Hand-over note after the visit to a rental firm for home-care and rehabilitation equipment.

They want a motorised pedal trainer that moves both legs of a patient lying in bed. Stroke and long-stay patients lose joint movement within weeks, and a therapist's daily visit is too short. The units go from home to home by van and are handled roughly, so their own technicians must be able to repair them. We plan 2,400 a year.

What it must do:
- Carry two adult legs, 10 kg on each foot, or one leg alone, and take a 500 N push from either foot.
- Run on 24 V with a 120 W motor, up to 60 rpm, both ways, in sessions of 15 minutes. Recovering patients must be able to pedal it themselves, against resistance.
- Keep the foot's path within 200 mm across and the feet within 450 mm of each other, centre to centre.
- Offer at least three slopes, set by hand without tools and spread over 15 degrees or more.
- Stand on a 900 mm wide nursing bed whose mattress and frame are 300 mm deep together. It must not creep or lift, and nothing may be screwed to the bed.
- Fold to fit a van shelf 700 x 600 x 400 mm, with the foot supports off. One person carries it: 14 kg at most, complete.

Safety: no mains voltage on the bed, a supply to IEC 60601, and the 25 mm finger gap of ISO 13854 wherever moving parts pass others. The patient holds a stop control that works even if the electronics hang.

Everything is wiped with disinfectant between patients. Soft parts that touch the leg should come off without tools for washing.

Works cost should stay under 280 euros. We have our own sheet-metal, welding, machining and assembly floors. Our regular suppliers cover castings, forgings, extrusions, springs, wire forms, plastics, rubber, textiles, coatings, electronics and catalogue drive parts.

---

**What the bed and the leg ask for**

1. **Three load cases.** One leg alone has nothing to balance it: 10 kg x 9.81 x 0.09 m = 8.8 N m on a 90 mm crank. A 500 N push acts on a pedal 200 mm off centre. The drive itself pulls on the foot, and the same force tries to lift the trainer.

2. **Crank radius 90 mm.** The foot's path is then 180 mm across, inside the 200 mm limit.

**Keeping the feet close together**

3. **Width is a stack of gaps.** From the middle: half the housing 66, finger gap 25, crank 14, finger gap 25, half the leg shell about 60. That makes 190 mm, but the inner diagonal strap's tab would then pass the crank by only about 17 mm. The shells therefore sit 10 mm further out, at 200, and the feet are 400 mm apart. The motor therefore lies lengthwise.

4. **Worm drive, 25 to 1.** Two belt stages of 5 to 1 from 20 mm pulleys would need two 100 mm pulleys and a layshaft. One 82.5 mm worm wheel does the job and turns the corner to the motor.

5. **Two starts, so that the legs can drive it.** The lead angle is asin(2 x 1.5 / 12) = 14.5 degrees. At rest, with a friction of about 0.145, the friction angle is 8.3 degrees. A single start has 7.2 degrees and would lock. Running friction is lower, about 0.08, which gives an efficiency of 0.75.

6. **Torque.** 0.64 N m x 25 x 0.75 = 12 N m rated, against 8.8 needed. The controller allows twice that briefly. The motor could turn the cranks at 1,800 / 25 = 72 rpm, so the limit of 60 is electronic. A brushed motor serves the cost aim.

7. **Bearings and shafts under the 500 N push.**
   - Two 6003 bearings sit 50 mm apart between centres. The nearer takes 500 x 225 / 50 = 2,250 N from the push and up to 580 N from the worm wheel, together about 2,830 N, against a static rating of about 3,250 N.
   - The crankshaft's circlip groove, 16.2 mm across, sees 500 x 170 / 417 = 204 MPa. The pedal spindle's 10.9 mm thread relief sees 500 x 93 / 127 = 366 MPa, at which mild steel would yield. Both are 42CrMo4, whose fatigue at these notches is to be worked out.
   - The worm's thrust is 45 N m / 0.0387 m = 1,160 N. A 6001 between a shoulder and a circlip meets it both ways, but so small a bearing should carry only a quarter of its static rating endwise, 0.25 x 2,360 = 590 N. A stronger one is needed before release.
   - An Oldham disc between worm and motor takes up their offset.

**Holding a leg that cannot hold itself**

8. **A shell up the calf.** A flat pedal with a toe strap would let a weak knee fall sideways. Each leg lies in an ABS shell with three buckled straps and two diagonal ones. The shell is symmetrical, so one mould serves both legs.

9. **Soft parts.** An 8 mm foam liner lifts off hook-and-loop patches for washing. So do the strap pads: sewn to their riveted straps, they could only be wiped.

10. **Pedal.** It is a PP cage on two bearings. Aluminium sleeves carry the pull of the clamp screws, so the plastic does not creep.

**A stand for a mattress**

11. **Notched prop.** A screw strut from the same pivot to the second notch would need 84 mm of travel, or 56 turns of an M10 thread. A gas strut works against the cost aim. A bar dropped into one of four notches gives about 13, 22, 28 and 33 degrees.

12. **Prop arms 3 mm thick.** In the lowest notch the upper pedal is 342 mm above the hinge and the prop's line passes 156 mm from it. The push alone gives 500 x 342 / 156 = 1,100 N, and legs and drive unit bring it to about 1,500 N. One 20 x 3 arm, 195 mm long, buckles at about 2,450 N. At 2 mm it would buckle at 730 N.

13. **Pin and bed straps.** At peak torque the drive pulls with 24 / 0.09 = 267 N, while the unit's weight holds the deck down against only some 35 N. A pin locks the prop to the left rail. Two 2.5 m straps go round under the bed. The longer run is 830 + 900 + 2 x 300 = 2,330 mm.

14. **Closed spine.** The rated pedal force twists the inner frame with 133 N x 0.20 m = 27 N m. Even alone, the 50 x 20 x 1.2 tube sees only 12 MPa. An open channel of the same sheet would see over 600 MPa.

15. **Folded sheet.** The deck is 1.2 mm S355, and a 270 x 150 mm window under the housing saves 0.38 kg. The rails are 2 mm S355 angles on rubber soles.

**Electrics**

16. **Supply and stop.** A bought 24 V, 240 W adaptor keeps mains voltage out of the trainer. On a short lead its mains inlet would lie on the bed. The lead is 3 m long: 0.7 m runs to the bed's edge, and 2.3 m are left to reach the floor or a table. The hand switch is normally closed. It drops the motor relay and cuts the upper transistors without the controller.

17. **Resistance.** The motor works as a generator into an 8.2 ohm, 50 W resistor on the gearbox cover. A thermistor stops the drive at 70 C.

18. **Cables.** No wire runs to the cranks or pedals. The supply lead enters the housing's nose through a ribbed sleeve, and every plug on the main board is different.

**Making**
- Laser-cut and folded: rails, deck. Laser-cut flat: prop arms, cheeks, webs, clamp and sole plates.
- Sawn tube: front tube, stabilisers, spine, prop bar. Steel frames are welded, then powder coated.
- Die-cast A380 with milled seats: gearbox body and cover. Forged C45: cranks, alike on both sides.
- Turned: crankshaft, worm, spindles, sleeves. The worm wheel is hobbed to order, by a gear cutter still to be found outside our regular suppliers.
- Moulded: housing, leg shells, pedals, caps, liners, mat.
- Bought: motor, bearings, seals, buckles, adaptor, switches, remote, bed straps, fasteners.

**Assembly**
1. Fit wheel, spacer and bearings to the crankshaft and lower it into the gearbox. Screw the worm into mesh, then add coupling, motor, gasket and cover.
2. Fit the main board to the spine and bolt the drive between the cheeks.
3. Close the housing halves over it with the display, and push on the end caps.
4. Screw the unit to the deck, fit the prop, and hinge the deck to the ground frame.
5. Fit cranks, pedals, leg shells and liners, and press the strap pads on to their tape.

**Service.** The cranks come off first, by a puller thread in each hub. The housing halves then slide off over the end caps.

**Check against the brief**
The model doesn't yet have the strengthened frame, the higher crankshaft and the other changes called for here.
- 10 kg on each foot, or one leg alone: met by the drive, 12 N m against 8.8, or about 9.5 with the leg shell's own weight; open for the frame until it is strengthened.
- 500 N push: missed as laid out, and to be tested once mended. The sheet is expected to yield locally at the deck's screws, its corners and the lock hole. Corners of spine and deck may start to yield from about 120 N, less than the drive's rated 133 N, so normal running needs the stronger frame too. The first frame is proof-loaded. Before that, deck, spine and the sheet round screws and lock hole must be strengthened for 500 N. Which sheet and which doublers that takes, within the 2 kg or so left under the mass limit, is to be worked out.
- 24 V, 120 W, 60 rpm both ways: met by rating. Pedalling by the patient and heat over 15 minutes: to be tested.
- Foot path: met, 180 mm. Foot centres: met, 400 mm.
- Slopes: met, four over 20 degrees.
- Bed: the straps reach. A 500 N push exceeds the weight of trainer and legs, 32 x 9.81 = 314 N, so strap tension must stop creep; how much is to be worked out. Creep and lift: to be tested.
- Shelf: met, about 585 x 545 x 330 mm with the cranks level, or 355 mm high with the higher crankshaft. Each leg shell comes off by four screws, which is slow for a rental round; a clamp that opens by hand must replace them.
- Mass: estimated at 10.2 kg. Adding up the pieces gives nearer 12, still under 14; to be weighed, and again with the strengthened frame, which may use up the rest.
- Finger gap: missed between leg shells and stand, not shown at the crank arms. These pass the housing by 91 - 66 = 25 mm, with nothing left for tolerances and end play, so the housing must be slimmer by their sum. The inner diagonal strap's tab passes the crank by about 17 + 10 = 27 mm, to be measured with the webbing slack, and the foot strap passes its hub by about 23 + 10 = 33 mm. The round crank hubs turn 4.5 mm from the housing, without closing on it. In the lowest notch a leg shell passes the stand by 33 mm, but only while the leg raises its calf end; held level it would leave under 5 mm. Before release the crankshaft must sit 25 mm higher, on a taller spine. The toe of a shell that no leg guides would then clear the deck, and the shell would swing on until it strikes the front stabiliser or its end caps. What stops it before that is to be worked out.
- No mains on the bed: met, the adaptor stands on the floor or a table, at the end of its 3 m lead. IEC 60601: the adaptor is bought to it, the whole trainer is to be tested.
- Stop control: independent of the controller by its wiring; to be tested.
- Washing: met, liner and strap pads pull off their hook-and-loop tape without tools. Disinfectant on ABS and PC: to be tested.
- Van and repair: not shown; drop tests and a trial repair by the firm's technicians are to be done.
- Works cost: not costed; to be added up for 2,400 a year, tooling included, against the 280 euros. Notched prop, brushed motor, folded sheet and shared left and right pieces serve it.

**Other weak spots**
- An empty leg shell swings down on to the stand, so it is taken off for one-leg use.
- The liner leaves about 98 mm at the ball of the foot and 115 mm at the calf strap, which is tight for large patients. The buyer must name the largest leg, and the shell be widened to it.
- The glued toe wedge covers two of the sole screws, so hook-and-loop tape must hold it instead.

design.py (build123d, millimetres) builds the pieces and their assembly, and ends with product, the parts list, where each made piece names the folder of its shop programs. Its other words: bodies: what moves as one, the first standing still; joins: how the copies of a body hold; joints: a tree, each at 0 in the pose drawn; after: joints that move first; holds_by: the pair that keeps a setting, or hand, or load; stops: copies that meet at the end of a range; couples: gears, screws, belts and cables; cables: drawn only; order: each copy with the way it comes from, and how far; show: about six seconds of the product at work; comes_out: pulls right out; beside: lies by the product; prop: only held or worked on; carries: the load of its use; yearly: how many are made in a year; spec: the ratings, loads, sizes and flows of such a product; drives: what moves each axis; tools: tool points with their payload. Part 1 of 4:

FILE: design.py
"""Bed pedal trainer: a worm-geared crank drive with two leg orthoses, on a tilting stand."""

import functools
import math

from build123d import *


# ---------------------------------------------------------------- stand
TILT = 22  # degrees of the deck, as it is set
TILT_FOLDED, TILT_MOST = 2.4, 46
HINGE_Z = 31
PIVOT_HOLE = 8.2  # for M8
RAIL_T, RAIL_H, RAIL_FRONT, RAIL_REAR, RAIL_EAR = 2, 32, -538, 22, 12
RAIL_FOOT, RAIL_BEND_R = 16, 2  # folded inward, to stiffen the rail and to lie on the mattress
RAIL_SOLE_W, RAIL_SOLE_T = 12, 2  # rubber under the foot, which grips the sheet
RAIL_IN = 166  # inner face, from the middle
NOTCH_W, NOTCH_PITCH, NOTCH_SLANT = 12.4, 37, 55
NOTCH_STEPS = (-1, 0, 1, 2)  # from the notch in use
FRONT_TUBE = (40, 25, 1)  # width, height, wall
FRONT_HOLE, FRONT_HOLE_Y = 8.5, 35  # for the hooks of the front bed strap
STRAP_EYE = (-40, 18, 10)  # in each rail, for the rear bed strap, which keeps a push from rearing or slewing the stand
RAIL_SLOT, RAIL_SLOT_X = (34, 10), range(-290, -100, 46)  # to save weight
DECK_FRONT, DECK_REAR, DECK_W, DECK_H, DECK_T = -410, 12, 320, 22, 1.2
DECK_BEND_R, DECK_CORNER = 1.2, 4  # corner: how far each flange stops short
DECK_WINDOW, DECK_WINDOW_X = (270, 150), -196  # under the housing
DECK_LIP, DECK_SCREW_Y = 12, 138  # the lip is folded in under each side flange
HORN_R, HORN_Z, HORN_ROOT = 4, -4, 12  # the side flanges run on behind the hinge, and stop the deck on the rails' feet
TAB_L, TAB_H, TAB_T, TAB_X = 40, 18, 2, -386
MAT_L, MAT_W, MAT_T, MAT_X = 294, 312, 1.2, -196
RIB_H, RIB_W, RIB_PITCH, RIB_WAVES, RIB_SWING = 0.6, 6, 19, 7, 4
PROP_PIVOT, PROP_L, PROP_W, PROP_T = (-286, 0), 195, 20, 3
BAR_D, BAR_WALL, BAR_L, BAR_Z = 12, 1, 346, 26
LOCK_D, LOCK_GRIP, LOCK_PULL = 6, 10, 20  # a pin through the left rail and the prop's lug holds the deck down
LOCK_OFF, LOCK_LUG, LOCK_HOLE, LOCK_RAIL_HOLE = 14, 7, 6.2, 6.5  # from the bar; metal round its middle
LANYARD_HOLE = (-400, 12, 3)
WASHER_T = 1.6

# ---------------------------------------------------------------- inner frame
# The drive unit is drawn about its crankshaft: x to the rear, y up from the deck, z to the patient's left.
SHAFT_AT = (-220, 209)  # from the deck's hinge
STABILISER = (50, 30, 1)  # width, height, wall
STABILISER_L, STABILISER_X = 304, (-155, 203)
CAP_L, CAP_WALL = 46, 3
CAP_CHANNEL, CAP_HOLE = (13.6, 1.65), 12.5  # for the rivet nut's head and the deck washer
CAP_HOLE_Z = DECK_SCREW_Y - (STABILISER_L / 2 + CAP_WALL - CAP_L)
RIVET_NUT_HEAD, RIVET_NUT_HOLE = 1.5, 9
DECK_Y = DECK_H / 2 - SHAFT_AT[1]
STABILISER_Y = DECK_Y + WASHER_T + RIVET_NUT_HEAD + STABILISER[1] / 2
SPINE, SPINE_X = (50, 20, 1.2), (-168, STABILISER_X[1] + STABILISER[0] / 2)  # it ends flush with the rear stabiliser
SPINE_Y = STABILISER_Y + (STABILISER[1] + SPINE[1]) / 2
SPINE_TOP = SPINE_Y + SPINE[1] / 2
SPINE_PLATE_INSET = 0.5  # from the spine's top and sides, for a corner weld
SPINE_PLATE = (SPINE[0] - 2 * SPINE_PLATE_INSET, SPINE[1] + 10, 2)  # width, height, thickness
PANEL_FIX_X, PANEL_FIX_HOLE = (-85, 100), 5
CHEEK_T = 2.5
CROSS_WEB, CROSS_WEB_X = (SPINE[0], 44, 2), (-62, 34.5)  # width, height, thickness
CHEEK = [(-64, -162, 3), (38, -162, 3), (38, -57, 10), (-18, -55, 12), (-47, 3, 9), (-68, 3, 9)]
CHEEK_WINDOW = [(-44, -132, 12), (18, -132, 12), (18, -86, 12), (-44, -86, 12)]

# ---------------------------------------------------------------- worm drive
MODULE, STARTS, TEETH, PRESSURE_ANGLE, BACKLASH = 1.5, 2, 50, 20, 0.2
WORM_D, WORM_HALF = 12, 17  # pitch diameter, half of the threaded length
LEAD_ANGLE = math.degrees(math.asin(STARTS * MODULE / WORM_D))  # well over the angle of friction, so that the legs can drive the motor
PITCH = math.pi * MODULE / math.cos(math.radians(LEAD_ANGLE))
LEAD, RATIO, WHEEL_D = STARTS * PITCH, TEETH // STARTS, TEETH * PITCH / math.pi
WORM_Y = -(WHEEL_D + WORM_D) / 2
WORM_TIP, WORM_ROOT = WORM_D + 2 * MODULE, WORM_D - 2.5 * MODULE
WORM_GAP = PITCH / 2 - 2.5 * MODULE * math.tan(math.radians(PRESSURE_ANGLE)) + 0.1  # width of the groove's floor
WORM_NECK, WORM_END = 27, 47.2  # where the neck and the worm end
TAIL_BEARING, TAIL_X, TAIL_GRIP = (8, 22, 7), -36, 0.01  # 608, a light press in its seat; the worm floats in it
TAIL_SHOULDER, TAIL_FLOAT = 11.5, 0.5  # the worm's shoulder stands this far off the inner ring, and keeps the bearing in its seat
HEAD_BEARING, HEAD_X = (12, 28, 8), 33  # 6001, which takes the thrust both ways
WORM_GROOVE = (11.5, 1.1)  # DIN 471 12 x 1
TANG, TANG_L, TANG_EDGE = 5, 4, 0.5  # on worm and motor shaft, at right angles to each other: thickness, length, lead-in
COUPLING_D, COUPLING_L, COUPLING_SLOT, COUPLING_FLOAT = 18, 8, (5.15, 4.3), 0.2  # the Oldham disc between them; its slots' width and depth
WHEEL_OUT, WHEEL_W, WHEEL_WEB, WHEEL_RIM_D, WHEEL_HUB_D, WHEEL_HUB_W, WHEEL_BORE = 82.5, 12, 3, 68, 28, 22, 18
KEY = (6, 20)  # DIN 6885 A
KEY_SHAFT, KEY_HUB = 3.5, 2.8  # depth of the keyways
MAGNET, MAGNET_R = (6, 3), 27
MAIN_BEARING, BEARING_Z = (17, 35, 10), 20  # 6003, and its inner face
SEAL, SEAL_Z, SEAL_STOP_D = (17, 30, 7), 33, 24  # pressed in from inside, against a lip
CIRCLIP_GROOVE = (16.2, 1.1)  # DIN 471 17 x 1
COLLAR_D, TIGHT, EASY = 22, 0.01, 0.02  # a bearing's seat is k6; what it passes on its way there is h8
SQUARE, SQUARE_TAPER, SQUARE_FROM, SQUARE_TO, SQUARE_RUNOUT = 12.7, 2, 68, 86, 5  # JIS crank taper, at its small end
STUD_D, STUD_END = 8, 97
BOX_D, BOX_ROOM, BOX_RIM, BOX_FLOOR, BOX_WALL = 93, 86, 18, -13, 3
BOX_PILOT, BOX_PILOT_H, PILOT_PLAY, BOSS_D, BOSS_END = 87, 3, 0.1, 43.5, 42
LEAD_IN, LEAD_IN_ANGLE = 1, 30  # at the mouth of every seat
GASKET_T, GASKET_GAP, STOCK = 0.5, 0.42, 0.5  # free and squeezed; stock: left on die-cast faces for milling
SHAFT_FLOAT, WORM_FLOAT, PEDAL_FLOAT = 0.3, 0.1, 0.25  # end play, so that no stack of sizes jams a pair of bearings
EARS, EAR_D = [(44, 25.5), (-44, 25.5), (0, -65)], 10
DOWEL, DOWEL_AT, DOWEL_DEEP = (3, 10), (0, -55), 6.5  # ISO 2338
LUGS, LUG_D, LUG_HOLE = [(-58, -8), (-27, -68), (27, -68)], 15, 6.6
LUG_W = SPINE[0] - 0.6  # they drop between the coated cheeks, which the bolts then draw in
FLANGE_X, FLANGE_BACK, FLANGE_DRAFT = 53, 46.6, 1
MOTOR_D, MOTOR_L, MOTOR_SHAFT, MOTOR_SCREW_Z = 76, 100, 8, 24
SENSOR_R, SENSOR_D, SENSOR_BOSS_Z, SENSOR_TIP_Z, SENSOR_L = 29, 8, 27, 9, 30
RESISTOR, RESISTOR_HOLES = (14, 49, 15), [(-10.7, 19.85), (10.7, -19.85)]  # the gearbox is its heat sink
RESISTOR_AT, RESISTOR_PAD, RESISTOR_FOOT, RESISTOR_TAG = (37, -4.5), (30, 50, 2), 2, 35
HEAT_LUG_T, HEAT_LUG_L = 0.6, 14
COVER_Z = BOX_RIM + GASKET_GAP
MOTOR_NM, MOTOR_RPM, WORM_EFFICIENCY = 0.64, 1800, 0.75
CRANK_RPM = 60  # the controller's limit

# ---------------------------------------------------------------- cranks and pedals
CRANK_R, CRANK_ANGLE = 90, 102.5  # the left crank, up from level
CRANK_PARTING, HUB_D, HUB_Z, EYE_D, EYE_Z = 96, 32, (70, 102), 24, (91, 105)  # arm and eye pass the housing by the 25 mm of ISO 13854
ARM_W, ARM_T, FORGE_DRAFT, FORGE_STOCK = (19, 16), 10, 5, 1
NUT_POCKET, NUT_SEAT_Z = 21, 88
PULLER_THREAD, PULLER_Z = (22, 1), NUT_SEAT_Z + 1.6  # for a crank puller, ISO 6695
CAP_MOUTH, CAP_GROOVE = 22.5, (23.7, -1.4, -3)  # the groove: diameter; from and to, under the hub's face
CAP_FACE = [(0, 0.6), (2, 0.6), (2.3, 1.8), (5, 1.7), (5.2, 1.1), (6.3, 1.1), (6.5, 1.6)]  # radius, height: a dimple within a ring
PEDAL_THREAD, PEDAL_PITCH = 12.7, 1.27  # 1/2 inch x 20
LOCK_WASHER = (19.5, 13.5, 2)  # a wedge-lock pair, since the drive reverses
SPINDLE_Z = EYE_Z[1] + LOCK_WASHER[2]
SPINDLE_COLLAR, SPINDLE_COLLAR_L, SPINDLE_FLATS, SPINDLE_BODY, SPINDLE_TAIL = 18, 9, 15, 10, SPINDLE_Z - EYE_Z[0]
INNER_BEARING, INNER_AT = (12, 21, 5), 38  # 6801, from the collar's face
OUTER_BEARING, OUTER_AT = (8, 16, 5), 120  # 688
SPINDLE_NUT_D, SPINDLE_END = 6, 134
BOOT_Y = 200  # middle of each orthosis, whose webbing, too, passes the crank by the same 25 mm
PEDAL_X, PEDAL_W, PEDAL_Z, PEDAL_WALL, PEDAL_DRAFT = (-56, 64), 72, (-14, 19), 3, 0.7
PEDAL_RIBS, PEDAL_GRIP = (-30, 0, 30), 0.09  # grip: on the bearings' outer rings, which the spindle's collar and nut also trap
END_SCREW_Y, END_PLATE_T = 15, 3
END_PLATE = [(-12, -23, 3), (30, -23, 8), (39, -9, 12), (39, 9, 12), (30, 23, 8), (-12, 23, 3)]
END_SLOT, END_NOSE = ((30, 0), (33, 0), 5), [(14, -6, 1), (29, 0, 1.5), (14, 6, 1)]  # in the tongue, and the pointed boss before it
END_RIB, END_RIB_AT, END_RIB_H = (8, 14), (21, 14.5), 1.5
END_FIELD, END_FIELD_DEEP = (18, 16), 0.5  # sunk between the screws
CLAMP_PLATE, CLAMP_T, CLAMP_SCREWS = (56, 72), 2, (36, 56)
CLAMP_RELIEF = 36  # a hole in the plate's middle, to save weight
CLAMP_SLEEVE, CLAMP_SLEEVE_EDGE = (8, 5.3, PEDAL_Z[1] - PEDAL_Z[0]), 0.3  # round each screw
CLAMP_BOSS, CLAMP_CORE, CLAMP_SEAT = 13, 7, 7.9  # the pedal's boss that a sleeve is pressed into: outside, as cored, as drilled
CLAMP_HOLE, SOCKET_HOLE = 5.5, 13  # the larger lets a socket reach the nuts from under the liner

# ---------------------------------------------------------------- orthoses
# Drawn about the pedal's axis: x toward the knee, y toward the toes, z to the patient's left.
BOOT_PITCH = (0, 15)  # calf above level, left and right
SOLE_AT, SOLE_LEAN, CALF_Y, HEEL_R = 26, 7.5, -103, 24
HEEL_HALF, FLARE_X, FLARE_Y = 55, 0.05, 0.03
CORNER_R, TOE_ROUND, CALF_ROUND = 10, (30, 150, 26), (145, 285, 43)  # from, to, radius reached
SHELL_T, LINER_T, TOE_LIFT = 3, 8, 0.16
SHELL_EDGE = [(-20, -125, 0), (335, -125, 0), (329, -63, 40), (281, -38, 80), (123, -79, 120), (65, -89, 28), (39, 85, 90), (11, 131, 2), (-20, 127, 0)]
LINER_EDGE = [(-20, -125, 0), (362, -125, 0), (354, -77, 60), (330, -20, 55), (266, -8, 110), (167, -43, 200), (86, -61, 5), (83, 28, 200), (65, 112, 70), (40, 141, 10), (-20, 133, 0)]
BINDING, BINDING_SEAM = 6, (1.2, 0.6)  # round the liner's edge; width and depth of its seam
VENTS = [[(145, -110, 0), (221, -110, 0), (203, -88, 18), (176, -89, 50)], [(239, -110, 0), (303, -110, 0), (279, -73, 30), (241, -71, 22)]]
SLOT_AT, SLOT_SIZE = (38, 48), (3, 27)  # from the pedal's axis, square to the sole and along it
WEDGE_FROM, WEDGE_TO, WEDGE_W = 35, 103, 70
TAPE, TAPE_SOLE_Y, TAPE_CALF_X = (40, 20, 0.8), -53, 110  # hook-and-loop
SOLE_PLATE_T, TREAD_T = 3, 4
SOLE_OUTLINE = [(-30, -85, 14), (30, -85, 14), (32, 60, 80), (22, 121, 16), (-22, 121, 16), (-32, 60, 80)]
SOLE_SCREWS = [(x, y) for y in (-76, 92) for x in (-14, 14)]
SOLE_HOLE, RIVET_D, RIVET_HOLE, RIVET_GRIPS = 4.5, 4, 4.2, (6, 8)
SOLE_HEAD, SOLE_SINK = 9, 9.4  # ISO 10642 M4, just under the shell's face
WEB_W, WEB_T, DIAGONAL_W, PAD_T = 25, 1.5, 20, 5
STRAPS = {"foot": (44, -26, 41, 0), "ankle": (133, -86, 83, 0), "calf": (271, -56, 117, 1)}  # rivet, direction, layers under it
STRAP_RISE, PAD_W, PAD_FROM = {"foot": 102, "ankle": 102, "calf": 88}, {"foot": 40, "ankle": 40, "calf": 48}, 57
STRAP_END, HEM_L, SEAM_GAP, BUCKLE_AT = 11, 22, 0.1, 14
DIAGONAL_L, TAB_FROM = 200, 156
OUTER_RISE, INNER_RISE = 12, 2  # off the wall: the outer diagonal strap rides over the buckles; the inner one lies flat, clear of the crank
BUCKLE_W, BUCKLE_H, BUCKLE_L, BUCKLE_SOCKET = 31, 8, 49, 31
BUCKLE_SLOT, BUCKLE_BAR, BUCKLE_WALL, BUCKLE_RING = 3.5, 3.2, 1.4, 6
BUCKLE_GUIDE, BUCKLE_MOUTH = (3, 15), (16, 8)  # the slot along the socket's middle, and the vee that opens it

# ---------------------------------------------------------------- housing
WALL, DRAFT = 2.5, 1
GREEN = [(20, -186), (120, -180), (188, -160), (224, -140), (251, -110), (259, -85), (254, -61), (236, -33), (207, -3), (171, 23), (133, 42), (80, 61),
         (20, 73), (-40, 75), (-100, 62), (-139, 43), (-166, 17), (-179, -13), (-178, -46), (-166, -82), (-152, -107), (-122, -142), (-70, -172)]
GREEN_HALF = 61
GREEN_CROWN = [(0, 0), (0.6, 12), (2.2, 24), (5.5, 35), (11, 45), (18.5, 52.8), (27, 58), (36.5, GREEN_HALF)]  # in from the outline, out from the seam
GREEN_FOOT = [(-220, -220, 0), (300, -220, 0), (300, -143, 0), (-100, -143, 12), (-128, -118, 12), (-220, -118, 0)]  # left open
LIP_H, LIP_IN = 2, 1.4
SEAM_SCREWS, SEAM_JOINT, SEAM_BOSS = [(-163, -35), (-100, 45), (-12, 59), (174, 2), (238, -96)], 24, (8, 12.6)
WELLS, WELL_DEEP = [(-95, -15), (-70, -105), (42, -22), (152, -120)], 6
BLACK = [(-193, -170, 8), (249, -178, 8), (243, -147, 25), (122, -82, 9), (138.5, -133.5, 5), (4, -89, 5), (78, -20, 25), (82, 8, 20),
         (-20, 42, 150), (-92, 26, 110), (-142, -20, 50), (-122, -91, 18), (-165, -116, 70), (-187, -143, 45)]
BLACK_HALF, FIELD_Z, BEAD_W = 66, 65, 6
OVAL, OVAL_DISH, OVAL_FLANGE, SHAFT_HOLE = (42, 15), 4, 4, 20.5  # half axes
AIR_SLOTS, AIR_SLOT = [(x, -174) for x in range(116, 181, 16)], (8, 14, 22)  # in the underside: width, depth, reach from the seam
OUTLETS, OUTLET = [(-177, -50), (-175, -58), (-172, -66), (-169, -74), (-166, -82), (-162, -90)], (18, 4.5, 30)  # high in the right shell's nose
POST_BORE, POST_WALL, POST_PLAY = (10.6, 12.2), 1.5, 0.2  # on the heads and on the nuts of the gearbox's bolts
CAP_PASS = 9.5  # round the stabilisers, so that a half of the housing slides off over the end caps
SLEEVE_AT, SLEEVE_NORMAL, SLEEVE_NECK = (-177.5, -129.6), 141, 7
SWITCH_AT, SWITCH_HOLE, JACK_AT, JACK_HOLE = (-148, -134), 20, (-112, -155), 6.2
CONSOLE_AT, CONSOLE_SLOPE, CONSOLE, CONSOLE_R, CONSOLE_FLANGE = (85, 59.5), 15.5, (136, 72), 12, 5
LEDGES, LEDGE = [(-45, -15.9), (0, -13.9), (45, -17.4)], (2, 7, 36.5)  # under the panel's flange: thickness, depth, end from the seam
DISPLAY_BOARD, DISPLAY_Z, DISPLAY_SCREWS = (104, 56), -16, (92, 44)
KEYS, KEY_CAP_D, KEY_H, KEY_STROKE = [(12, -18), (12, 0), (12, 18), (32, -9), (32, 9)], 7.5, 13, 0.3
LCD, LCD_X, LCD_LIFT, LCD_PINS, LCD_ROW = (22, 50, 2.8), -22, 4.5, 14, 12.27
BACKLIGHT, BACKLIGHT_AT = (26, 50, 2.5), (-13.5, 18)  # the light guide behind the glass, and its two pins
DISPLAY_POST, DISPLAY_PILOT, DISPLAY_PILOT_DEEP = 7, 2.6, 8.5  # 2.4 and 0.9 x the screw, for polycarbonate
PIN_PITCH, PIN_HOLE, KEY_PINS = 2.54, 1, (6.5, 4.5)
MAIN_BOARD, MAIN_X, MAIN_SCREWS, SPACER_H = (120, 84), 112, (110, 34), 8
MAIN_PLUGS = {"supply": (-51, -35), "switch": (-38, -35), "brake": (6, -35), "motor": (31, -35), "stop": (-50, 35), "heat": (-36, 35), "sensor": (-22, 35), "display": (20, 35)}
DISPLAY_PLUG = (-42, 0)
BOARD_T, BOARD_HOLE, BOARD_PILOT = 1.6, 3.2, 2.3
ADAPTOR, ADAPTOR_AT = (165, 75, 32), (-330, 610)  # on a table beside the bed, level with the mattress
STOP_AT = (-15, 320)  # on the bed beside the stand
REMOTE, REMOTE_AT, BED_STRAP, BED_STRAP_AT = (86, 40, 7), (-50, 370), (64, 12, 25), [(-140, 380), (-225, 380)]  # likewise; the straps are rolled up
COIL_AT, COIL_R, COIL_TURNS = (-60, 490), 70, 3  # of the hand switch's lead
SUPPLY_COIL_AT, SUPPLY_COIL_R, SUPPLY_COIL_TURNS = (-400, 330), 75, 4  # of the supply lead, which is 3 m long


def sin(degrees):
    return math.sin(math.radians(degrees))


def cos(degrees):
    return math.cos(math.radians(degrees))


def tan(degrees):
    return math.tan(math.radians(degrees))


def frame(origin, x_dir, z_dir):
    return Plane(origin, x_dir, z_dir).location


def spot(place, point=(0, 0, 0)):
    return (place * Pos(point)).position


def way(place, direction):
    return spot(place, direction) - spot(place)


# ---------------------------------------------------------------- where things stand
SIDES = (1, -1)  # left, right
FLIP = {1: Location(), -1: Rot(180, 0, 0)}
SIDE_VIEW = Plane.XZ.location
DECK = Location((0, 0, HINGE_Z), (0, TILT, 0))
UNIT = DECK * Pos(SHAFT_AT[0], 0, SHAFT_AT[1]) * SIDE_VIEW
UPRIGHT = Rot(-90, 0, 0)  # in the unit: z up from the deck
PIVOT = spot(DECK, (PROP_PIVOT[0], 0, PROP_PIVOT[1]))
PROP_SLOPE = math.degrees(math.asin((PIVOT.Z - BAR_Z) / PROP_L))
BAR_X = PIVOT.X - PROP_L * cos(PROP_SLOPE)
NOTCHES = [BAR_X + step * NOTCH_PITCH for step in NOTCH_STEPS]
SHAFT = UNIT * Rot(0, 0, CRANK_ANGLE + TILT)
CRANKS = [SHAFT, SHAFT * Rot(0, 180, 0)]
SPINDLES = [crank * Pos(CRANK_R, 0, SPINDLE_Z) for crank in CRANKS]
BOOTS = [Pos(spot(crank, (CRANK_R, 0, BOOT_Y))) * SIDE_VIEW * Rot(0, 0, pitch) for crank, pitch in zip(CRANKS, BOOT_PITCH)]
SOLE = frame((0, 0, 0), (0, 0, -1), (cos(SOLE_LEAN), sin(SOLE_LEAN), 0))  # in an orthosis: y along the sole, z toward the foot
PEDALS = [boot * SOLE * Rot(0, 0, 90 + 90 * side) for boot, side in zip(BOOTS, SIDES)]
ALONG_WORM = frame((0, WORM_Y, 0), (0, 1, 0), (1, 0, 0))  # in the unit: z along the worm, x toward the wheel
WORM = UNIT * ALONG_WORM * Rot(0, 0, (270 - CRANK_ANGLE - TILT) * RATIO % 360)  # in mesh
CONSOLE_PLACE = frame((*CONSOLE_AT, 0), (cos(CONSOLE_SLOPE), -sin(CONSOLE_SLOPE), 0), (sin(CONSOLE_SLOPE), cos(CONSOLE_SLOPE), 0))
DISPLAY = UNIT * CONSOLE_PLACE * Pos(0, 0, DISPLAY_Z)
MAIN = UNIT * Pos(MAIN_X, SPINE_TOP + SPACER_H, 0) * UPRIGHT
PAD_Z = COVER_Z + BOX_WALL + RESISTOR_PAD[2]
BRAKE = UNIT * Pos(*RESISTOR_AT, PAD_Z)
SLEEVE = frame((*SLEEVE_AT, 0), (0, 0, 1), (cos(SLEEVE_NORMAL), sin(SLEEVE_NORMAL), 0))


# ---------------------------------------------------------------- shapes that many pieces use
def grid(apart):
    return [(x * apart[0] / 2, y * apart[1] / 2) for x in (-1, 1) for y in (-1, 1)]


def headings(corners, closed):
    """The directions in which a run of corners (x, y, radius) reaches and leaves each of them."""
    points = [Vector(x, y) for x, y, _ in corners]
    legs = [(b - a).normalized() for a, b in zip(points, points[1:] + points[:1])]
    return list(zip(legs[-1:] + legs[:-1], legs) if closed else zip(legs[:1] + legs[:-1], legs[:-1] + legs[-2:-1]))


def shifted(corners, by, closed=True):
    """The same run, moved to its left: inward, if it goes round anticlockwise."""
    moved = []
    for (x, y, r), (a, b) in zip(corners, headings(corners, closed)):
        step = (a + b) * (by / (1 + a.dot(b)))
        moved.append((x - step.Y, y + step.X, r and r - by * math.copysign(1, a.cross(b).Z)))
    return moved


def bends(corners, closed=True):
    """Start, middle, end and angle of the arc at each corner."""
    arcs = []
    for (x, y, r), (a, b) in zip(corners, headings(corners, closed)):
        turn, at = math.degrees(math.atan2(a.cross(b).Z, a.dot(b))), Vector(x, y)
        reach = r * tan(abs(turn) / 2)
        middle = at + (b - a).normalized() * (r / cos(turn / 2) - r) if r else at
        arcs.append((at - a * reach, middle, at + b * reach, turn))
    return arcs


def outline(corners, inset=0, z=0):
    """The closed wire through rounded corners."""
    arcs, edges = bends(shifted(corners, inset)), []
    for (start, middle, end, _), following in zip(arcs, arcs[1:] + arcs[:1]):
        if (end - start).length > 1e-6:
            edges.append(Edge.make_three_point_arc(start, middle, end))
        if (following[0] - end).length > 1e-6:
            edges.append(Edge.make_line(end, following[0]))
    return Pos(0, 0, z) * Wire(edges)


def oblong(length, width, r, at=(0, 0)):
    return [(at[0] + x * length / 2, at[1] + y * width / 2, r) for x, y in ((-1, -1), (1, -1), (1, 1), (-1, 1))]


def prism(corners, z0, z1):
    return Solid.extrude(Face(outline(corners, z=z0)), (0, 0, z1 - z0))


def drafted(corners, z0, z1, draft, inset=0):
    """A prism that narrows from z0 to z1."""
    return Solid.make_loft([outline(corners, inset, z0), outline(corners, inset + abs(z1 - z0) * tan(draft), z1)], ruled=True)


def turned(profile):
    """A solid about z, from corners (radius, z)."""
    return Solid.revolve(Face(Wire.make_polygon([(r, 0, z) for r, z in profile])), 360, Axis.Z)


def peg(d, z0, z1, draft=0, at=(0, 0)):
    """A round boss or core pin, d across at z0, that narrows toward z1."""
    return Pos(*at) * turned([(0, z0), (d / 2, z0), (d / 2 - abs(z1 - z0) * tan(draft), z1), (0, z1)])


def seat(d, mouth, floor):
    """A bore with a lead-in at its mouth."""
    return turned([(0, mouth), (d / 2 + LEAD_IN * tan(LEAD_IN_ANGLE), mouth), (d / 2, mouth + math.copysign(LEAD_IN, floor - mouth)), (d / 2, floor), (0, floor)])


def link(start, end, width):
    """Corners of a round-ended bar between two points."""
    a, b = Vector(*start), Vector(*end)
    along = (b - a).normalized() * (width / 2)
    across = Vector(-along.Y, along.X)
    return [(p.X, p.Y, width / 2) for p in (a - along - across, b + along - across, b + along + across, a - along + across)]


def plate(corners, thick, holes=(), windows=()):
    """Flat sheet with holes (x, y, d) and windows."""
    with BuildPart() as part:
        with BuildSketch():
            add(Face(outline(corners)))
            for window in windows:
                add(Face(outline(window)), mode=Mode.SUBTRACT)
            for x, y, d in holes:
                with Locations((x, y)):
                    Circle(d / 2, mode=Mode.SUBTRACT)
        extrude(amount=thick)
    return part.part


def ring(outside, bore, length, edge=0):
    with BuildPart() as part:
        with BuildSketch():
            Circle(outside / 2)
            Circle(bore / 2, mode=Mode.SUBTRACT)
        extrude(amount=length)
        if edge:
            chamfer(part.edges().filter_by(GeomType.CIRCLE), edge)
    return part.part


def box_tube(section, start, end, holes=()):
    """Rectangular tube along x, with holes (at, along, d, depth)."""
    width, height, wall = section
    with BuildPart() as tube:
        with BuildSketch(Plane.YZ.offset(start)):
            RectangleRounded(width, height, 2 * wall)
            RectangleRounded(width - 2 * wall, height - 2 * wall, wall, mode=Mode.SUBTRACT)
        extrude(amount=end - start)
        for at, along, d, depth in holes:
            add(Solid.make_cylinder(d / 2, depth, Plane(at, z_dir=along)), mode=Mode.SUBTRACT)
    return tube.part


# ---------------------------------------------------------------- stand
def rail_corners(bottom):
    """The rail's side down to a height, anticlockwise: the hinge's ear, then the slanted notches from rear to front."""
    corners = [(RAIL_FRONT, bottom, 0), (RAIL_REAR, bottom, 0), (RAIL_REAR, 14, 4), (RAIL_EAR, 24, 8),
               (RAIL_EAR, HINGE_Z + RAIL_EAR, RAIL_EAR), (-RAIL_EAR, HINGE_Z + RAIL_EAR, 12), (-2 * RAIL_EAR, RAIL_H, 12)]
    r, z, c, s = NOTCH_W / 2, BAR_Z + (NOTCH_W - BAR_D) / 2, cos(NOTCH_SLANT), sin(NOTCH_SLANT)
    for x in reversed(NOTCHES):
        mouth = x + (RAIL_H - z) * c / s
        corners += [(mouth + r / s, RAIL_H, 2), (x - r * c + r * s, z - r * s - r * c, r), (x - r * c - r * s, z - r * s + r * c, r), (mouth - r / s, RAIL_H, 0.8)]
    return corners + [(RAIL_FRONT, RAIL_H, 2)]


def tilt_for(x, z):
    """The deck's tilt, with the prop's bar at that point."""
    deck, ground = -PROP_PIVOT[0], math.hypot(x, z - HINGE_Z)
    return math.degrees(math.atan2(z - HINGE_Z, -x) + math.acos((deck ** 2 + ground ** 2 - PROP_L ** 2) / (2 * deck * ground)))


def prop_slope(tilt, z):
    return math.degrees(math.asin((HINGE_Z - PROP_PIVOT[0] * sin(tilt) - z) / PROP_L))


def lock_hole(tilt, z):
    slope = prop_slope(tilt, z)
    return (PROP_PIVOT[0] * cos(tilt) - PROP_L * cos(slope) + LOCK_OFF * sin(slope), z - LOCK_OFF * cos(slope), LOCK_RAIL_HOLE)


def rail_holes(side):
    """The left rail has a hole for the lock pin under each notch, and one that keeps the stand folded."""
    locks = [*[lock_hole(tilt_for(x, BAR_Z), BAR_Z) for x in NOTCHES], lock_hole(TILT_FOLDED, RAIL_H + BAR_D / 2), LANYARD_HOLE]
    return [(0, HINGE_Z, PIVOT_HOLE), STRAP_EYE] + locks * (side > 0)


RAIL_SLOTS = [oblong(*RAIL_SLOT, 4, (x, STRAP_EYE[1])) for x in RAIL_SLOT_X]


def rail(side):
    """An angle, with its inner face on z = 0."""
    outer = RAIL_BEND_R + RAIL_T
    bend_top = RAIL_SOLE_T + outer + 1
    back = [(bend_top, RAIL_T, 0), (RAIL_SOLE_T, RAIL_T, outer), (RAIL_SOLE_T, RAIL_T - RAIL_FOOT, 0)]
    with BuildPart() as angle:
        add(plate(rail_corners(bend_top), RAIL_T, rail_holes(side), RAIL_SLOTS))
        with BuildSketch(Plane.YZ.offset(RAIL_FRONT)):
            add(Face(outline(back + shifted(back, RAIL_T, False)[::-1])))
        extrude(amount=RAIL_REAR - RAIL_FRONT)
    return angle.part


def make_left_rail():
    return rail(1)


def make_right_rail():
    return mirror(rail(-1), Plane.XY)


RAIL_SOLE = oblong(RAIL_REAR - RAIL_FRONT, RAIL_SOLE_W, 2)


def make_rail_sole():
    return plate(RAIL_SOLE, RAIL_SOLE_T)


def front_tube_holes():
    return [((side * FRONT_HOLE_Y, 0, FRONT_TUBE[1] / 2), (0, 0, -1), FRONT_HOLE, FRONT_TUBE[1]) for side in SIDES]


def make_front_tube():
    return box_tube(FRONT_TUBE, -RAIL_IN, RAIL_IN, front_tube_holes())


def deck_screws():
    return [(SHAFT_AT[0] + x, side * DECK_SCREW_Y) for x in STABILISER_X for side in SIDES]


HORN_TIP = HORN_R + (HINGE_Z - RAIL_SOLE_T - RAIL_T - HORN_R + HORN_Z * cos(TILT_MOST)) / sin(TILT_MOST)
HORN = [(DECK_REAR - DECK_CORNER, HORN_Z - HORN_R, 0), (HORN_TIP, HORN_Z - HORN_R, HORN_R), (HORN_TIP, HORN_Z + HORN_R, HORN_R), (DECK_REAR - DECK_CORNER, HORN_Z - HORN_R + HORN_ROOT, 0)]


def make_deck():
    """A tray with four flanges, about its hinge; a lip makes a channel of each side."""
    top, outer = DECK_H / 2, DECK_BEND_R + DECK_T
    middle, length = (DECK_FRONT + DECK_REAR) / 2, DECK_REAR - DECK_FRONT
    with BuildPart() as deck:
        for plane, start, end, width, lip in ((Plane.XZ, DECK_FRONT, DECK_REAR, DECK_W, 0), (Plane.YZ.offset(middle), -DECK_W / 2, DECK_W / 2, length, DECK_LIP)):
            face = [(start, -top, lip and outer), (start, top, outer), (end, top, outer), (end, -top, lip and outer)]
            if lip:
                face = [(start + lip, -top, 0), *face, (end - lip, -top, 0)]
            channel = face[::-1] + shifted(face[::-1], DECK_T, False)[::-1]
            with BuildSketch(plane):
                add(Face(outline(channel)))
            extrude(amount=width / 2 - DECK_CORNER, both=True)
        add([SIDE_VIEW * prism(HORN, side * (DECK_W / 2 - DECK_T), side * DECK_W / 2) for side in SIDES])
        with BuildSketch():
            add(Face(outline(oblong(*DECK_WINDOW, 20, (DECK_WINDOW_X, 0)))))
            with Locations(*deck_screws()):
                Circle(LUG_HOLE / 2)
        extrude(amount=DECK_H, mode=Mode.SUBTRACT)
        with BuildSketch(Plane.XZ):
            with Locations((0, 0), PROP_PIVOT):
                Circle(PIVOT_HOLE / 2)
        extrude(amount=DECK_W, both=True, mode=Mode.SUBTRACT)
    return deck.part


TAB = [(-TAB_L / 2, 0, 0), (TAB_L / 2, 0, 0), (TAB_L / 2, TAB_H, 2), (-TAB_L / 2, TAB_H, 2)]
PROP_R, LUG_TOP = PROP_W / 2, LOCK_OFF + LOCK_LUG
PROP_ARM = [(-PROP_R, -PROP_R, PROP_R), (PROP_L + PROP_R, -PROP_R, PROP_R), (PROP_L + PROP_R, LUG_TOP, PROP_R), (PROP_L - LOCK_LUG, LUG_TOP, LOCK_LUG),
            (PROP_L - LOCK_LUG - LUG_TOP + PROP_R, PROP_R, PROP_R), (-PROP_R, PROP_R, PROP_R)]
PROP_HOLES = [(0, 0, PIVOT_HOLE), (PROP_L, 0, BAR_D + 0.2), (PROP_L, LOCK_OFF, LOCK_HOLE)]


def make_deck_tab():
    return plate(TAB, TAB_T)


def make_mat():
    """Anti-slip mat with zigzag ribs along the deck."""
    run = MAT_L - 10
    wave = [(run * (k / (2 * RIB_WAVES) - 0.5), RIB_SWING * (-1) ** k, 0) for k in range(2 * RIB_WAVES + 1)]
    rib = shifted(wave, -RIB_W / 2, False) + shifted(wave, RIB_W / 2, False)[::-1]
    with BuildPart() as mat:
        with BuildSketch():
            RectangleRounded(MAT_L, MAT_W, 5)
        extrude(amount=MAT_T)
        with BuildSketch(Plane.XY.offset(MAT_T)):
            with GridLocations(0, RIB_PITCH, 1, MAT_W // RIB_PITCH):
                add(Face(outline(rib)))
        extrude(amount=RIB_H)
    return mat.part


def make_prop_arm():
    return plate(PROP_ARM, PROP_T, PROP_HOLES)


def make_prop_bar():
    return ring(BAR_D, BAR_D - 2 * BAR_WALL, BAR_L)


# ---------------------------------------------------------------- inner frame
def stabiliser_holes():
    return [((side * DECK_SCREW_Y, 0, -STABILISER[1] / 2), (0, 0, 1), RIVET_NUT_HOLE, 6) for side in SIDES]


def make_stabiliser():
    return box_tube(STABILISER, -STABILISER_L / 2, STABILISER_L / 2, stabiliser_holes())


def end_cap_outside():
    width, height, wall = STABILISER
    shape = oblong(width + 2 * CAP_WALL, height + 2 * CAP_WALL, 2 * wall + 2)
    return Solid.make_loft([outline(shape), outline(shape, 0.45, CAP_L - 2), outline(shape, 2, CAP_L)], ruled=True)


def end_cap_moulding():
    """Its mouth is on z = 0; the bore narrows until it touches the tube's end."""
    width, height, wall = STABILISER
    bore = oblong(width, height, 2 * wall)
    with BuildPart() as cap:
        add(end_cap_outside())
        add(Solid.make_loft([outline(bore, -0.4), outline(bore, 0, CAP_L - CAP_WALL)], ruled=True), mode=Mode.SUBTRACT)
        add(drafted(oblong(CAP_CHANNEL[0] + 0.8, 2 * CAP_CHANNEL[1] + 0.8, 0.6, (0, -height / 2)), 0, CAP_HOLE_Z + CAP_CHANNEL[0] / 2 + 0.5, 0.55), mode=Mode.SUBTRACT)
    return cap.part


CAP_DRILLING = ((0, -STABILISER[1] / 2 - CAP_WALL, CAP_HOLE_Z), (0, 1, 0), CAP_HOLE, 9)


def make_end_cap():
    """The deck washer lies in its hole, and keeps it on."""
    at, along, d, depth = CAP_DRILLING
    with BuildPart() as cap:
        add(end_cap_moulding())
        add(Solid.make_cylinder(d / 2, depth, Plane(at, z_dir=along)), mode=Mode.SUBTRACT)
    return cap.part


def spine_holes():
    half, top = SPINE[0] / 2, SPINE[1] / 2
    return ([((MAIN_X + x, y, top), (0, 0, -1), BOARD_PILOT, 4) for x, y in grid(MAIN_SCREWS)]
            + [((x, side * half, 0), (0, -side, 0), PANEL_FIX_HOLE, 4) for x in PANEL_FIX_X for side in SIDES])


def make_spine():
    return box_tube(SPINE, *SPINE_X, spine_holes())


SPINE_PLATE_OUTLINE = oblong(*SPINE_PLATE[:2], 2, (0, -SPINE_PLATE[1] / 2))


def make_spine_plate():
    """It keeps the spine's rear end square, and laps the stabiliser's rear wall to pass the twist into it."""
    return plate(SPINE_PLATE_OUTLINE, SPINE_PLATE[2])


CHEEK_HOLES = [(*at, LUG_HOLE) for at in LUGS]


def make_cheek():
    return plate(CHEEK, CHEEK_T, CHEEK_HOLES, [CHEEK_WINDOW])


CROSS_WEB_OUTLINE = oblong(*CROSS_WEB[:2], 1, (0, CROSS_WEB[1] / 2))


def make_cross_web():
    """Two close the cheeks into a box, against the twist of a push on one pedal."""
    return plate(CROSS_WEB_OUTLINE, CROSS_WEB[2])


# ---------------------------------------------------------------- worm drive
BEARING_END = BEARING_Z + MAIN_BEARING[2]
TAIL_END, HEAD_END, SEAL_END = TAIL_X + TAIL_BEARING[2], HEAD_X + HEAD_BEARING[2], SEAL_Z + SEAL[2]
TAIL_STOP, COUPLING_X = TAIL_END + TAIL_FLOAT, WORM_END - TANG_L + COUPLING_FLOAT + COUPLING_L / 2
MOTOR_TIP = 2 * COUPLING_X - WORM_END


def ear(at, width=EAR_D):
    """A screw boss, tied to the gearbox's wall."""
    return link(at, tuple(Vector(*at).normalized() * (BOX_ROOM / 2 - 1))[:2], width)


def wheel_room_core():
    """The die's core for the wheel's room and the lower bearing seat."""
    return turned([(0, BOX_RIM + STOCK), (BOX_ROOM / 2, BOX_RIM + STOCK), (BOX_ROOM / 2 - 1, BOX_FLOOR + 1), (BOX_ROOM / 2 - 2, BOX_FLOOR), (MAIN_BEARING[1] / 2 - 0.3, BOX_FLOOR),
                   (MAIN_BEARING[1] / 2 - 0.9, STOCK - BEARING_END), (SEAL[1] / 2 - 0.3, STOCK - BEARING_END), (SEAL[1] / 2 - 0.9, STOCK - SEAL_END), (0, STOCK - SEAL_END)])


def worm_room_core():
    """The die's slide for the worm's tunnel; a cone leads the tail bearing into its seat."""
    head, tail = HEAD_BEARING[1] / 2, TAIL_BEARING[1] / 2
    return ALONG_WORM * turned([(0, FLANGE_X + STOCK), (head - 0.3, FLANGE_X + STOCK), (head - 0.9, HEAD_X + STOCK), (head - 1.3, HEAD_X + STOCK), (tail + 0.9, TAIL_END + 2.5),
                                (tail - 0.3, TAIL_END + 0.5), (tail - 0.8, TAIL_X + STOCK), (7.5, TAIL_X + STOCK), (7, TAIL_X - 1.5), (0, TAIL_X - 1.5)])


def ear_pins(z):
    """The die's pins for the cover screws, which meet halfway."""
    return [peg(2.9, z, (BOX_RIM + STOCK) / 2, 2, at) for at in EARS]


def lug(at, side):
    """Its chamfered end leads it in between the cheeks; the left one has stock for facing."""
    end, edge = LUG_W / 2 + STOCK * (side > 0), LUG_W / 2 - LEAD_IN
    r = LUG_D / 2 - edge * tan(1.5)
    return Pos(*at) * turned([(0, 0), (LUG_D / 2, 0), (r, side * edge), (r - end + edge, side * end), (0, side * end)])


@functools.cache
def gearbox_casting():
    top = BOX_RIM + STOCK
    flange = [(22, 0, 19), (0, 50, 8), (-22, 0, 19), (0, -50, 8)]
    back = [(FLANGE_BACK, 0, 0), (FLANGE_BACK + 40 * tan(FLANGE_DRAFT), -40, 0), (60, -40, 0), (60, 40, 0), (FLANGE_BACK + 40 * tan(FLANGE_DRAFT), 40, 0)]
    with BuildPart() as body:
        add([peg(BOX_D + 1, 0, top, 1.5), peg(BOX_D + 1, 0, BOX_FLOOR - BOX_WALL, 1.5), peg(BOSS_D, BOX_FLOOR, -BOSS_END, 1.5)])
        add(ALONG_WORM * turned([(0, TAIL_X - 5), (13, TAIL_X - 4), (14.5, TAIL_X - 2), (16, 24), (17.2, 30), (17.2, FLANGE_X - 2), (0, FLANGE_X - 2)]))
        add((ALONG_WORM * prism(flange, FLANGE_BACK - 1, FLANGE_X + STOCK)) & (SIDE_VIEW * prism(back, 0, 90)))
        for at in EARS:
            add([peg(EAR_D + 1, 0, top, 1.5, at), drafted(ear(at, 4), 0, top, 1.5, -0.5)])
        add(peg(EAR_D - 1.5, 0, top, 1.5, DOWEL_AT))
        for at, toward in zip(LUGS, ((-42, -6), (LUGS[1][0], -52), (LUGS[2][0], -52))):
            for side in SIDES:
                add([lug(at, side), drafted(link(at, toward, 5), 0, side * 10, 2)])
        add([wheel_room_core(), worm_room_core()], mode=Mode.SUBTRACT)
        add([peg(LUG_HOLE - 0.6, side * (LUG_W / 2 + STOCK), 0, 1.5, at) for at in LUGS for side in SIDES], mode=Mode.SUBTRACT)
        add([*ear_pins(0), *ear_pins(top)], mode=Mode.SUBTRACT)
    return body.part


EAR_TAP, EAR_DRILL = 10.5, 3.3
RESISTOR_SCREWS = [(RESISTOR_AT[0] + x, RESISTOR_AT[1] + y) for x, y in RESISTOR_HOLES]


def make_gearbox_body():
    with BuildPart() as body:
        add(gearbox_casting())
        add([peg(BOX_D + 2, BOX_RIM, BOX_RIM + 1), *[prism(shifted(ear(at), -1), BOX_RIM, BOX_RIM + 1) for at in EARS]], mode=Mode.SUBTRACT)
        add([seat(BOX_PILOT, BOX_RIM, BOX_RIM - BOX_PILOT_H), seat(MAIN_BEARING[1], BOX_FLOOR, -BEARING_END), seat(SEAL[1], -BEARING_END, -SEAL_END),
             peg(SEAL_STOP_D, 0, -BOSS_END - 1), peg(DOWEL[0], BOX_RIM, BOX_RIM - DOWEL_DEEP, 0, DOWEL_AT)], mode=Mode.SUBTRACT)
        for at in LUGS:
            add([peg(LUG_HOLE, -30, 30, 0, at), peg(LUG_D, LUG_W / 2, LUG_W / 2 + 1, 0, at)], mode=Mode.SUBTRACT)
        for at in EARS:
            add([peg(4, BOX_RIM, BOX_RIM - EAR_TAP, 0, at), peg(EAR_DRILL, BOX_RIM, -1, 0, at)], mode=Mode.SUBTRACT)
        seats = [peg(80, FLANGE_X, FLANGE_X + 1), seat(HEAD_BEARING[1], FLANGE_X, HEAD_X), peg(TAIL_BEARING[1] - TAIL_GRIP, 0, TAIL_X)]
        seats += [peg(5.5, FLANGE_X, FLANGE_BACK, 0, (0, side * MOTOR_SCREW_Z)) for side in SIDES]
        add([ALONG_WORM * cut for cut in seats], mode=Mode.SUBTRACT)
    return body.part


@functools.cache
def cover_casting():
    face, top, pilot = COVER_Z - STOCK, COVER_Z + BOX_WALL, COVER_Z - BOX_PILOT_H
    with BuildPart() as cover:
        add([peg(BOX_D, face, top, 3), peg(BOSS_D, face, BOSS_END, 1.5), peg(BOX_PILOT + 1, face, pilot, 3), drafted(link((0, SENSOR_R), (0, 20), 14), face, SENSOR_BOSS_Z, 3)])
        add([*[drafted(ear(at), face, top, 3) for at in EARS], drafted(oblong(*RESISTOR_PAD[:2], 3, RESISTOR_AT), face, PAD_Z, 3)])
        add(turned([(0, pilot), (BOX_PILOT / 2 - 3, pilot), (BOX_PILOT / 2 - 3.4, COVER_Z), (MAIN_BEARING[1] / 2 - 0.3, COVER_Z), (MAIN_BEARING[1] / 2 - 0.9, BEARING_END - STOCK),
                    (SEAL[1] / 2 - 0.3, BEARING_END - STOCK), (SEAL[1] / 2 - 0.9, SEAL_END - STOCK), (0, SEAL_END - STOCK)]), mode=Mode.SUBTRACT)
        add(peg(6.6, COVER_Z, SENSOR_BOSS_Z, 3.5, (0, SENSOR_R)), mode=Mode.SUBTRACT)
    return cover.part


def make_gearbox_cover():
    r, pilot, floor = (BOX_PILOT - PILOT_PLAY) / 2, COVER_Z - BOX_PILOT_H, BEARING_END + SHAFT_FLOAT
    with BuildPart() as cover:
        add(cover_casting())
        add(turned([(r, COVER_Z), (r, pilot + LEAD_IN), (r - LEAD_IN * tan(LEAD_IN_ANGLE), pilot), (BOX_D, pilot), (BOX_D, COVER_Z)]), mode=Mode.SUBTRACT)
        add([seat(MAIN_BEARING[1], COVER_Z, floor), seat(SEAL[1], floor, SEAL_END), peg(SEAL_STOP_D, 0, BOSS_END + 1), peg(SENSOR_D, 0, BOSS_END, 0, (0, SENSOR_R))], mode=Mode.SUBTRACT)
        holes = [*[(SOLE_HOLE, at) for at in EARS], *[(3, at) for at in RESISTOR_SCREWS], (DOWEL[0] + 0.1, DOWEL_AT)]
        add([peg(d, 0, BOSS_END, 0, at) for d, at in holes], mode=Mode.SUBTRACT)
    return cover.part


GASKET_HOLES = [(0, 0, BOX_PILOT + 0.4), (*DOWEL_AT, DOWEL[0] + 0.4), *[(*at, SOLE_HOLE) for at in EARS]]


def make_gasket():
    with BuildPart() as gasket:
        with BuildSketch():
            Circle(BOX_D / 2 + 0.5)
            add([Face(outline(ear(at), -0.5)) for at in EARS])
            for x, y, d in GASKET_HOLES:
                with Locations((x, y)):
                    Circle(d / 2, mode=Mode.SUBTRACT)
        extrude(amount=GASKET_T)
    return gasket.part


def worm_profile():
    """Corners (radius, z) from the tail to the motor; the thread runs on through the tail's shoulder, so that it screws past the wheel."""
    tail, head, end, (groove, slot) = (TAIL_BEARING[0] - TIGHT) / 2, (HEAD_BEARING[0] + TIGHT) / 2, (HEAD_BEARING[0] - EASY) / 2, WORM_GROOVE
    root, tip = WORM_ROOT / 2 - 0.1, WORM_TIP / 2
    return [(tail - 0.6, TAIL_X), (tail, TAIL_X + 1), (tail, TAIL_STOP), (TAIL_SHOULDER / 2, TAIL_STOP), (TAIL_SHOULDER / 2, -WORM_HALF),
            (tip, -WORM_HALF), (tip, WORM_HALF), (root, WORM_HALF), (root, WORM_NECK), (tip, WORM_NECK), (tip, HEAD_X),
            (head, HEAD_X), (head, HEAD_END), (groove / 2, HEAD_END), (groove / 2, HEAD_END + slot), (end, HEAD_END + slot), (end, WORM_END - 0.5), (end - 0.5, WORM_END)]

def groove_half(r):
    """Half the width of the worm's groove, along its axis."""
    return WORM_GAP / 2 + (r - WORM_ROOT / 2) * tan(PRESSURE_ANGLE)


def beside_tang(tip, root):
    """What is milled off a shaft on z to leave a tang along y, with its lead-in."""
    half, lead = TANG / 2, tip + math.copysign(TANG_EDGE, root - tip)
    flat = [(half - TANG_EDGE, tip, 0), (half, lead, 0), (half, root, 0), (WORM_TIP, root, 0), (WORM_TIP, tip, 0)]
    return [Rot(0, 0, turn) * SIDE_VIEW * prism(flat, -WORM_TIP, WORM_TIP) for turn in (0, 180)]


def make_worm():
    """Two right-hand starts; a groove faces +x at z = 0."""
    root, out, most = WORM_ROOT / 2, WORM_TIP / 2 + 0.3, int(WORM_HALF / PITCH)
    section = Face(Wire.make_polygon([(r, 0, side * groove_half(r)) for r, side in ((root, -1), (out, -1), (out, 1), (root, 1))]))
    groove = Solid.sweep(section, Wire([Edge.make_helix(LEAD, LEAD, WORM_D / 2)]), is_frenet=True)
    with BuildPart() as worm:
        add(turned([(0, TAIL_X), *worm_profile(), (0, WORM_END)]))
        for k in range(math.floor(TAIL_STOP / PITCH) - STARTS, most + 1):
            add(Pos(0, 0, k * PITCH) * groove, mode=Mode.SUBTRACT)
        add(beside_tang(WORM_END, WORM_END - TANG_L), mode=Mode.SUBTRACT)
    return worm.part


def make_coupling():
    """An Oldham disc: it slides along the worm's tang in y and along the motor's in x, so that an offset of the shafts loads no bearing."""
    (wide, deep), face = COUPLING_SLOT, COUPLING_L / 2
    flank = [(wide / 2 + TANG_EDGE, face), (wide / 2, face - TANG_EDGE), (wide / 2, face - deep)]
    with BuildPart() as disc:
        Cylinder(COUPLING_D / 2, COUPLING_L)
        for plane, side in zip((Plane.YZ, Plane.XZ), SIDES):
            with BuildSketch(plane):
                Polygon(*[(side * u, side * v) for u, v in flank[::-1]], *[(-side * u, side * v) for u, v in flank], align=None)
            extrude(amount=COUPLING_D, both=True, mode=Mode.SUBTRACT)
    return disc.part


SPACER_BORE, SPACER_L = MAIN_BEARING[0] + 0.1, BEARING_Z - WHEEL_HUB_W / 2


def make_wheel_spacer():
    """Its chamfered end goes on first."""
    with BuildPart() as spacer:
        add(ring(COLLAR_D, SPACER_BORE, SPACER_L))
        chamfer(spacer.edges().filter_by(GeomType.CIRCLE).group_by(Axis.Z)[-1], 0.4)
    return spacer.part


def shaft_profile(side):
    """Corners (radius, distance from the middle) of one end of the crankshaft, from the stud inward."""
    r, journal, stud, (groove, slot) = (MAIN_BEARING[0] - EASY) / 2, (MAIN_BEARING[0] + TIGHT) / 2, STUD_D / 2, CIRCLIP_GROOVE
    end = [(stud - 1, STUD_END), (stud, STUD_END - 1), (stud, SQUARE_TO + 2), (stud - 0.9, SQUARE_TO + 2), (stud - 0.9, SQUARE_TO), (r - 1, SQUARE_TO), (r, SQUARE_TO - 2),
           (r, BEARING_END + slot), (groove / 2, BEARING_END + slot), (groove / 2, BEARING_END), (journal, BEARING_END)]
    seat, hub = WHEEL_BORE / 2 - 0.005, WHEEL_HUB_W / 2
    return end + ([(journal, hub - 0.3), (seat, hub - 0.8)] if side > 0 else [(journal, BEARING_Z), (COLLAR_D / 2, BEARING_Z), (COLLAR_D / 2, hub), (seat, hub)])


def square_half(z):
    return SQUARE / 2 + (SQUARE_TO - z) * tan(SQUARE_TAPER)


def make_crankshaft():
    start = SQUARE_FROM - SQUARE_RUNOUT
    flat = [(square_half(start), start, SQUARE_RUNOUT), (20, start, 0), (20, SQUARE_TO + 1, 0), (square_half(SQUARE_TO + 1), SQUARE_TO + 1, 0)]
    with BuildPart() as shaft:
        add(turned([(0, STUD_END), *shaft_profile(1), *[(r, -z) for r, z in shaft_profile(-1)[::-1]], (0, -STUD_END)]))
        add([FLIP[side] * Rot(0, 0, 90 * k) * SIDE_VIEW * prism(flat, -10, 10) for side in SIDES for k in range(4)], mode=Mode.SUBTRACT)
        with BuildSketch(Plane.YZ.offset(WHEEL_BORE / 2 - KEY_SHAFT)):
            SlotOverall(KEY[1], KEY[0], rotation=90)
        extrude(amount=KEY[0], mode=Mode.SUBTRACT)
    return shaft.part


# ---------------------------------------------------------------- cranks and pedals
@functools.cache
def crank_forging():
    arm = [(0, -ARM_W[0] / 2, 0), (CRANK_R, -ARM_W[1] / 2, 0), (CRANK_R, ARM_W[1] / 2, 0), (0, ARM_W[0] / 2, 0)]
    with BuildPart() as forging:
        for side in SIDES:
            with BuildPart(mode=Mode.PRIVATE) as half:
                with BuildSketch(Plane.XY.offset(CRANK_PARTING)):
                    add(Face(outline(arm)))
                extrude(amount=side * ARM_T / 2, taper=FORGE_DRAFT + 2)
                fillet(half.edges().group_by(Axis.Z)[-(side > 0)].sort_by(SortBy.LENGTH)[-2:], 3.5)
            add(half.part)
            for d, faces, x in ((HUB_D, HUB_Z, 0), (EYE_D, EYE_Z, CRANK_R)):
                boss = peg(d, CRANK_PARTING, faces[side > 0] + side * FORGE_STOCK, FORGE_DRAFT, (x, 0))
                add(boss.fillet(1.5, boss.edges().group_by(Axis.Z)[-(side > 0)]))
    return forging.part


MOUTH_Z = HUB_Z[1] + CAP_GROOVE[2] - 0.3


def make_crank():
    with BuildPart() as crank:
        add(crank_forging())
        add([peg(2 * HUB_D, z, z + 3 * side, 0, (x, 0)) for faces, x in ((HUB_Z, 0), (EYE_Z, CRANK_R)) for side, z in zip((-1, 1), faces)], mode=Mode.SUBTRACT)
        add(Pos(0, 0, HUB_Z[1]) * peg(*CAP_GROOVE), mode=Mode.SUBTRACT)
        add([peg(d, z, HUB_Z[1]) for d, z in ((CAP_MOUTH, MOUTH_Z), (PULLER_THREAD[0], PULLER_Z))], mode=Mode.SUBTRACT)
        add([peg(NUT_POCKET, NUT_SEAT_Z, HUB_Z[1]), peg(PEDAL_THREAD, *EYE_Z, 0, (CRANK_R, 0))], mode=Mode.SUBTRACT)
        with BuildSketch(Plane.XY.offset(HUB_Z[0])):
            Rectangle(2 * square_half(HUB_Z[0]), 2 * square_half(HUB_Z[0]))
        extrude(amount=NUT_SEAT_Z - HUB_Z[0], taper=SQUARE_TAPER, mode=Mode.SUBTRACT)
    return crank.part


def make_crank_cap():
    """A shallow dust cap; its bead snaps into the groove of the nut's pocket."""
    r, bead = CAP_MOUTH / 2 - 0.05, CAP_MOUTH / 2 + 0.4
    with BuildPart() as cap:
        add(turned([*CAP_FACE, (r - 2, 1.5), (r + 1.4, 0.9), (r + 1.5, 0), (r, 0), (r, -1.5), (bead, -1.9), (bead, -2.1), (r - 0.2, -3), (r - 1.3, -3), (r - 1.5, -0.2), (0, -0.6)]))
    return cap.part


def spindle_profile():
    """Corners (radius, z) from the collar's face; the thread lies below it."""
    thread, collar, inner, body, outer, nut = (d / 2 for d in (PEDAL_THREAD, SPINDLE_COLLAR, INNER_BEARING[0] + TIGHT, SPINDLE_BODY, OUTER_BEARING[0] - TIGHT, SPINDLE_NUT_D))
    step = OUTER_AT + OUTER_BEARING[2] - 0.3
    return [(thread - 1, -SPINDLE_TAIL), (thread, 1 - SPINDLE_TAIL), (thread, -2), (thread - 0.9, -2), (thread - 0.9, 0), (collar, 0), (collar, SPINDLE_COLLAR_L), (inner + 1.2, SPINDLE_COLLAR_L + 1),
            (inner + 1.2, INNER_AT), (inner, INNER_AT), (inner, INNER_AT + 6), (body, INNER_AT + 16), (body, OUTER_AT), (outer, OUTER_AT), (outer, step), (nut - 0.7, step),
            (nut - 0.7, step + 1.5), (nut, step + 1.5), (nut, SPINDLE_END - 0.8), (nut - 0.8, SPINDLE_END)]


def make_pedal_spindle():
    with BuildPart() as spindle:
        add(turned([(0, -SPINDLE_TAIL), *spindle_profile(), (0, SPINDLE_END)]))
        with Locations(*[(0, side * (SPINDLE_FLATS / 2 + 3), INNER_AT / 2) for side in SIDES]):  # spanner flats
            Box(SPINDLE_COLLAR, 6, INNER_AT + 2, mode=Mode.SUBTRACT)
    return spindle.part


ALONG_PEDAL = Pos(SPINDLE_Z - BOOT_Y, 0, 0) * Rot(0, 90, 0)  # in a pedal: the spindle's own frame
PEDAL_ENDS = [x + BOOT_Y - SPINDLE_Z for x in PEDAL_X]
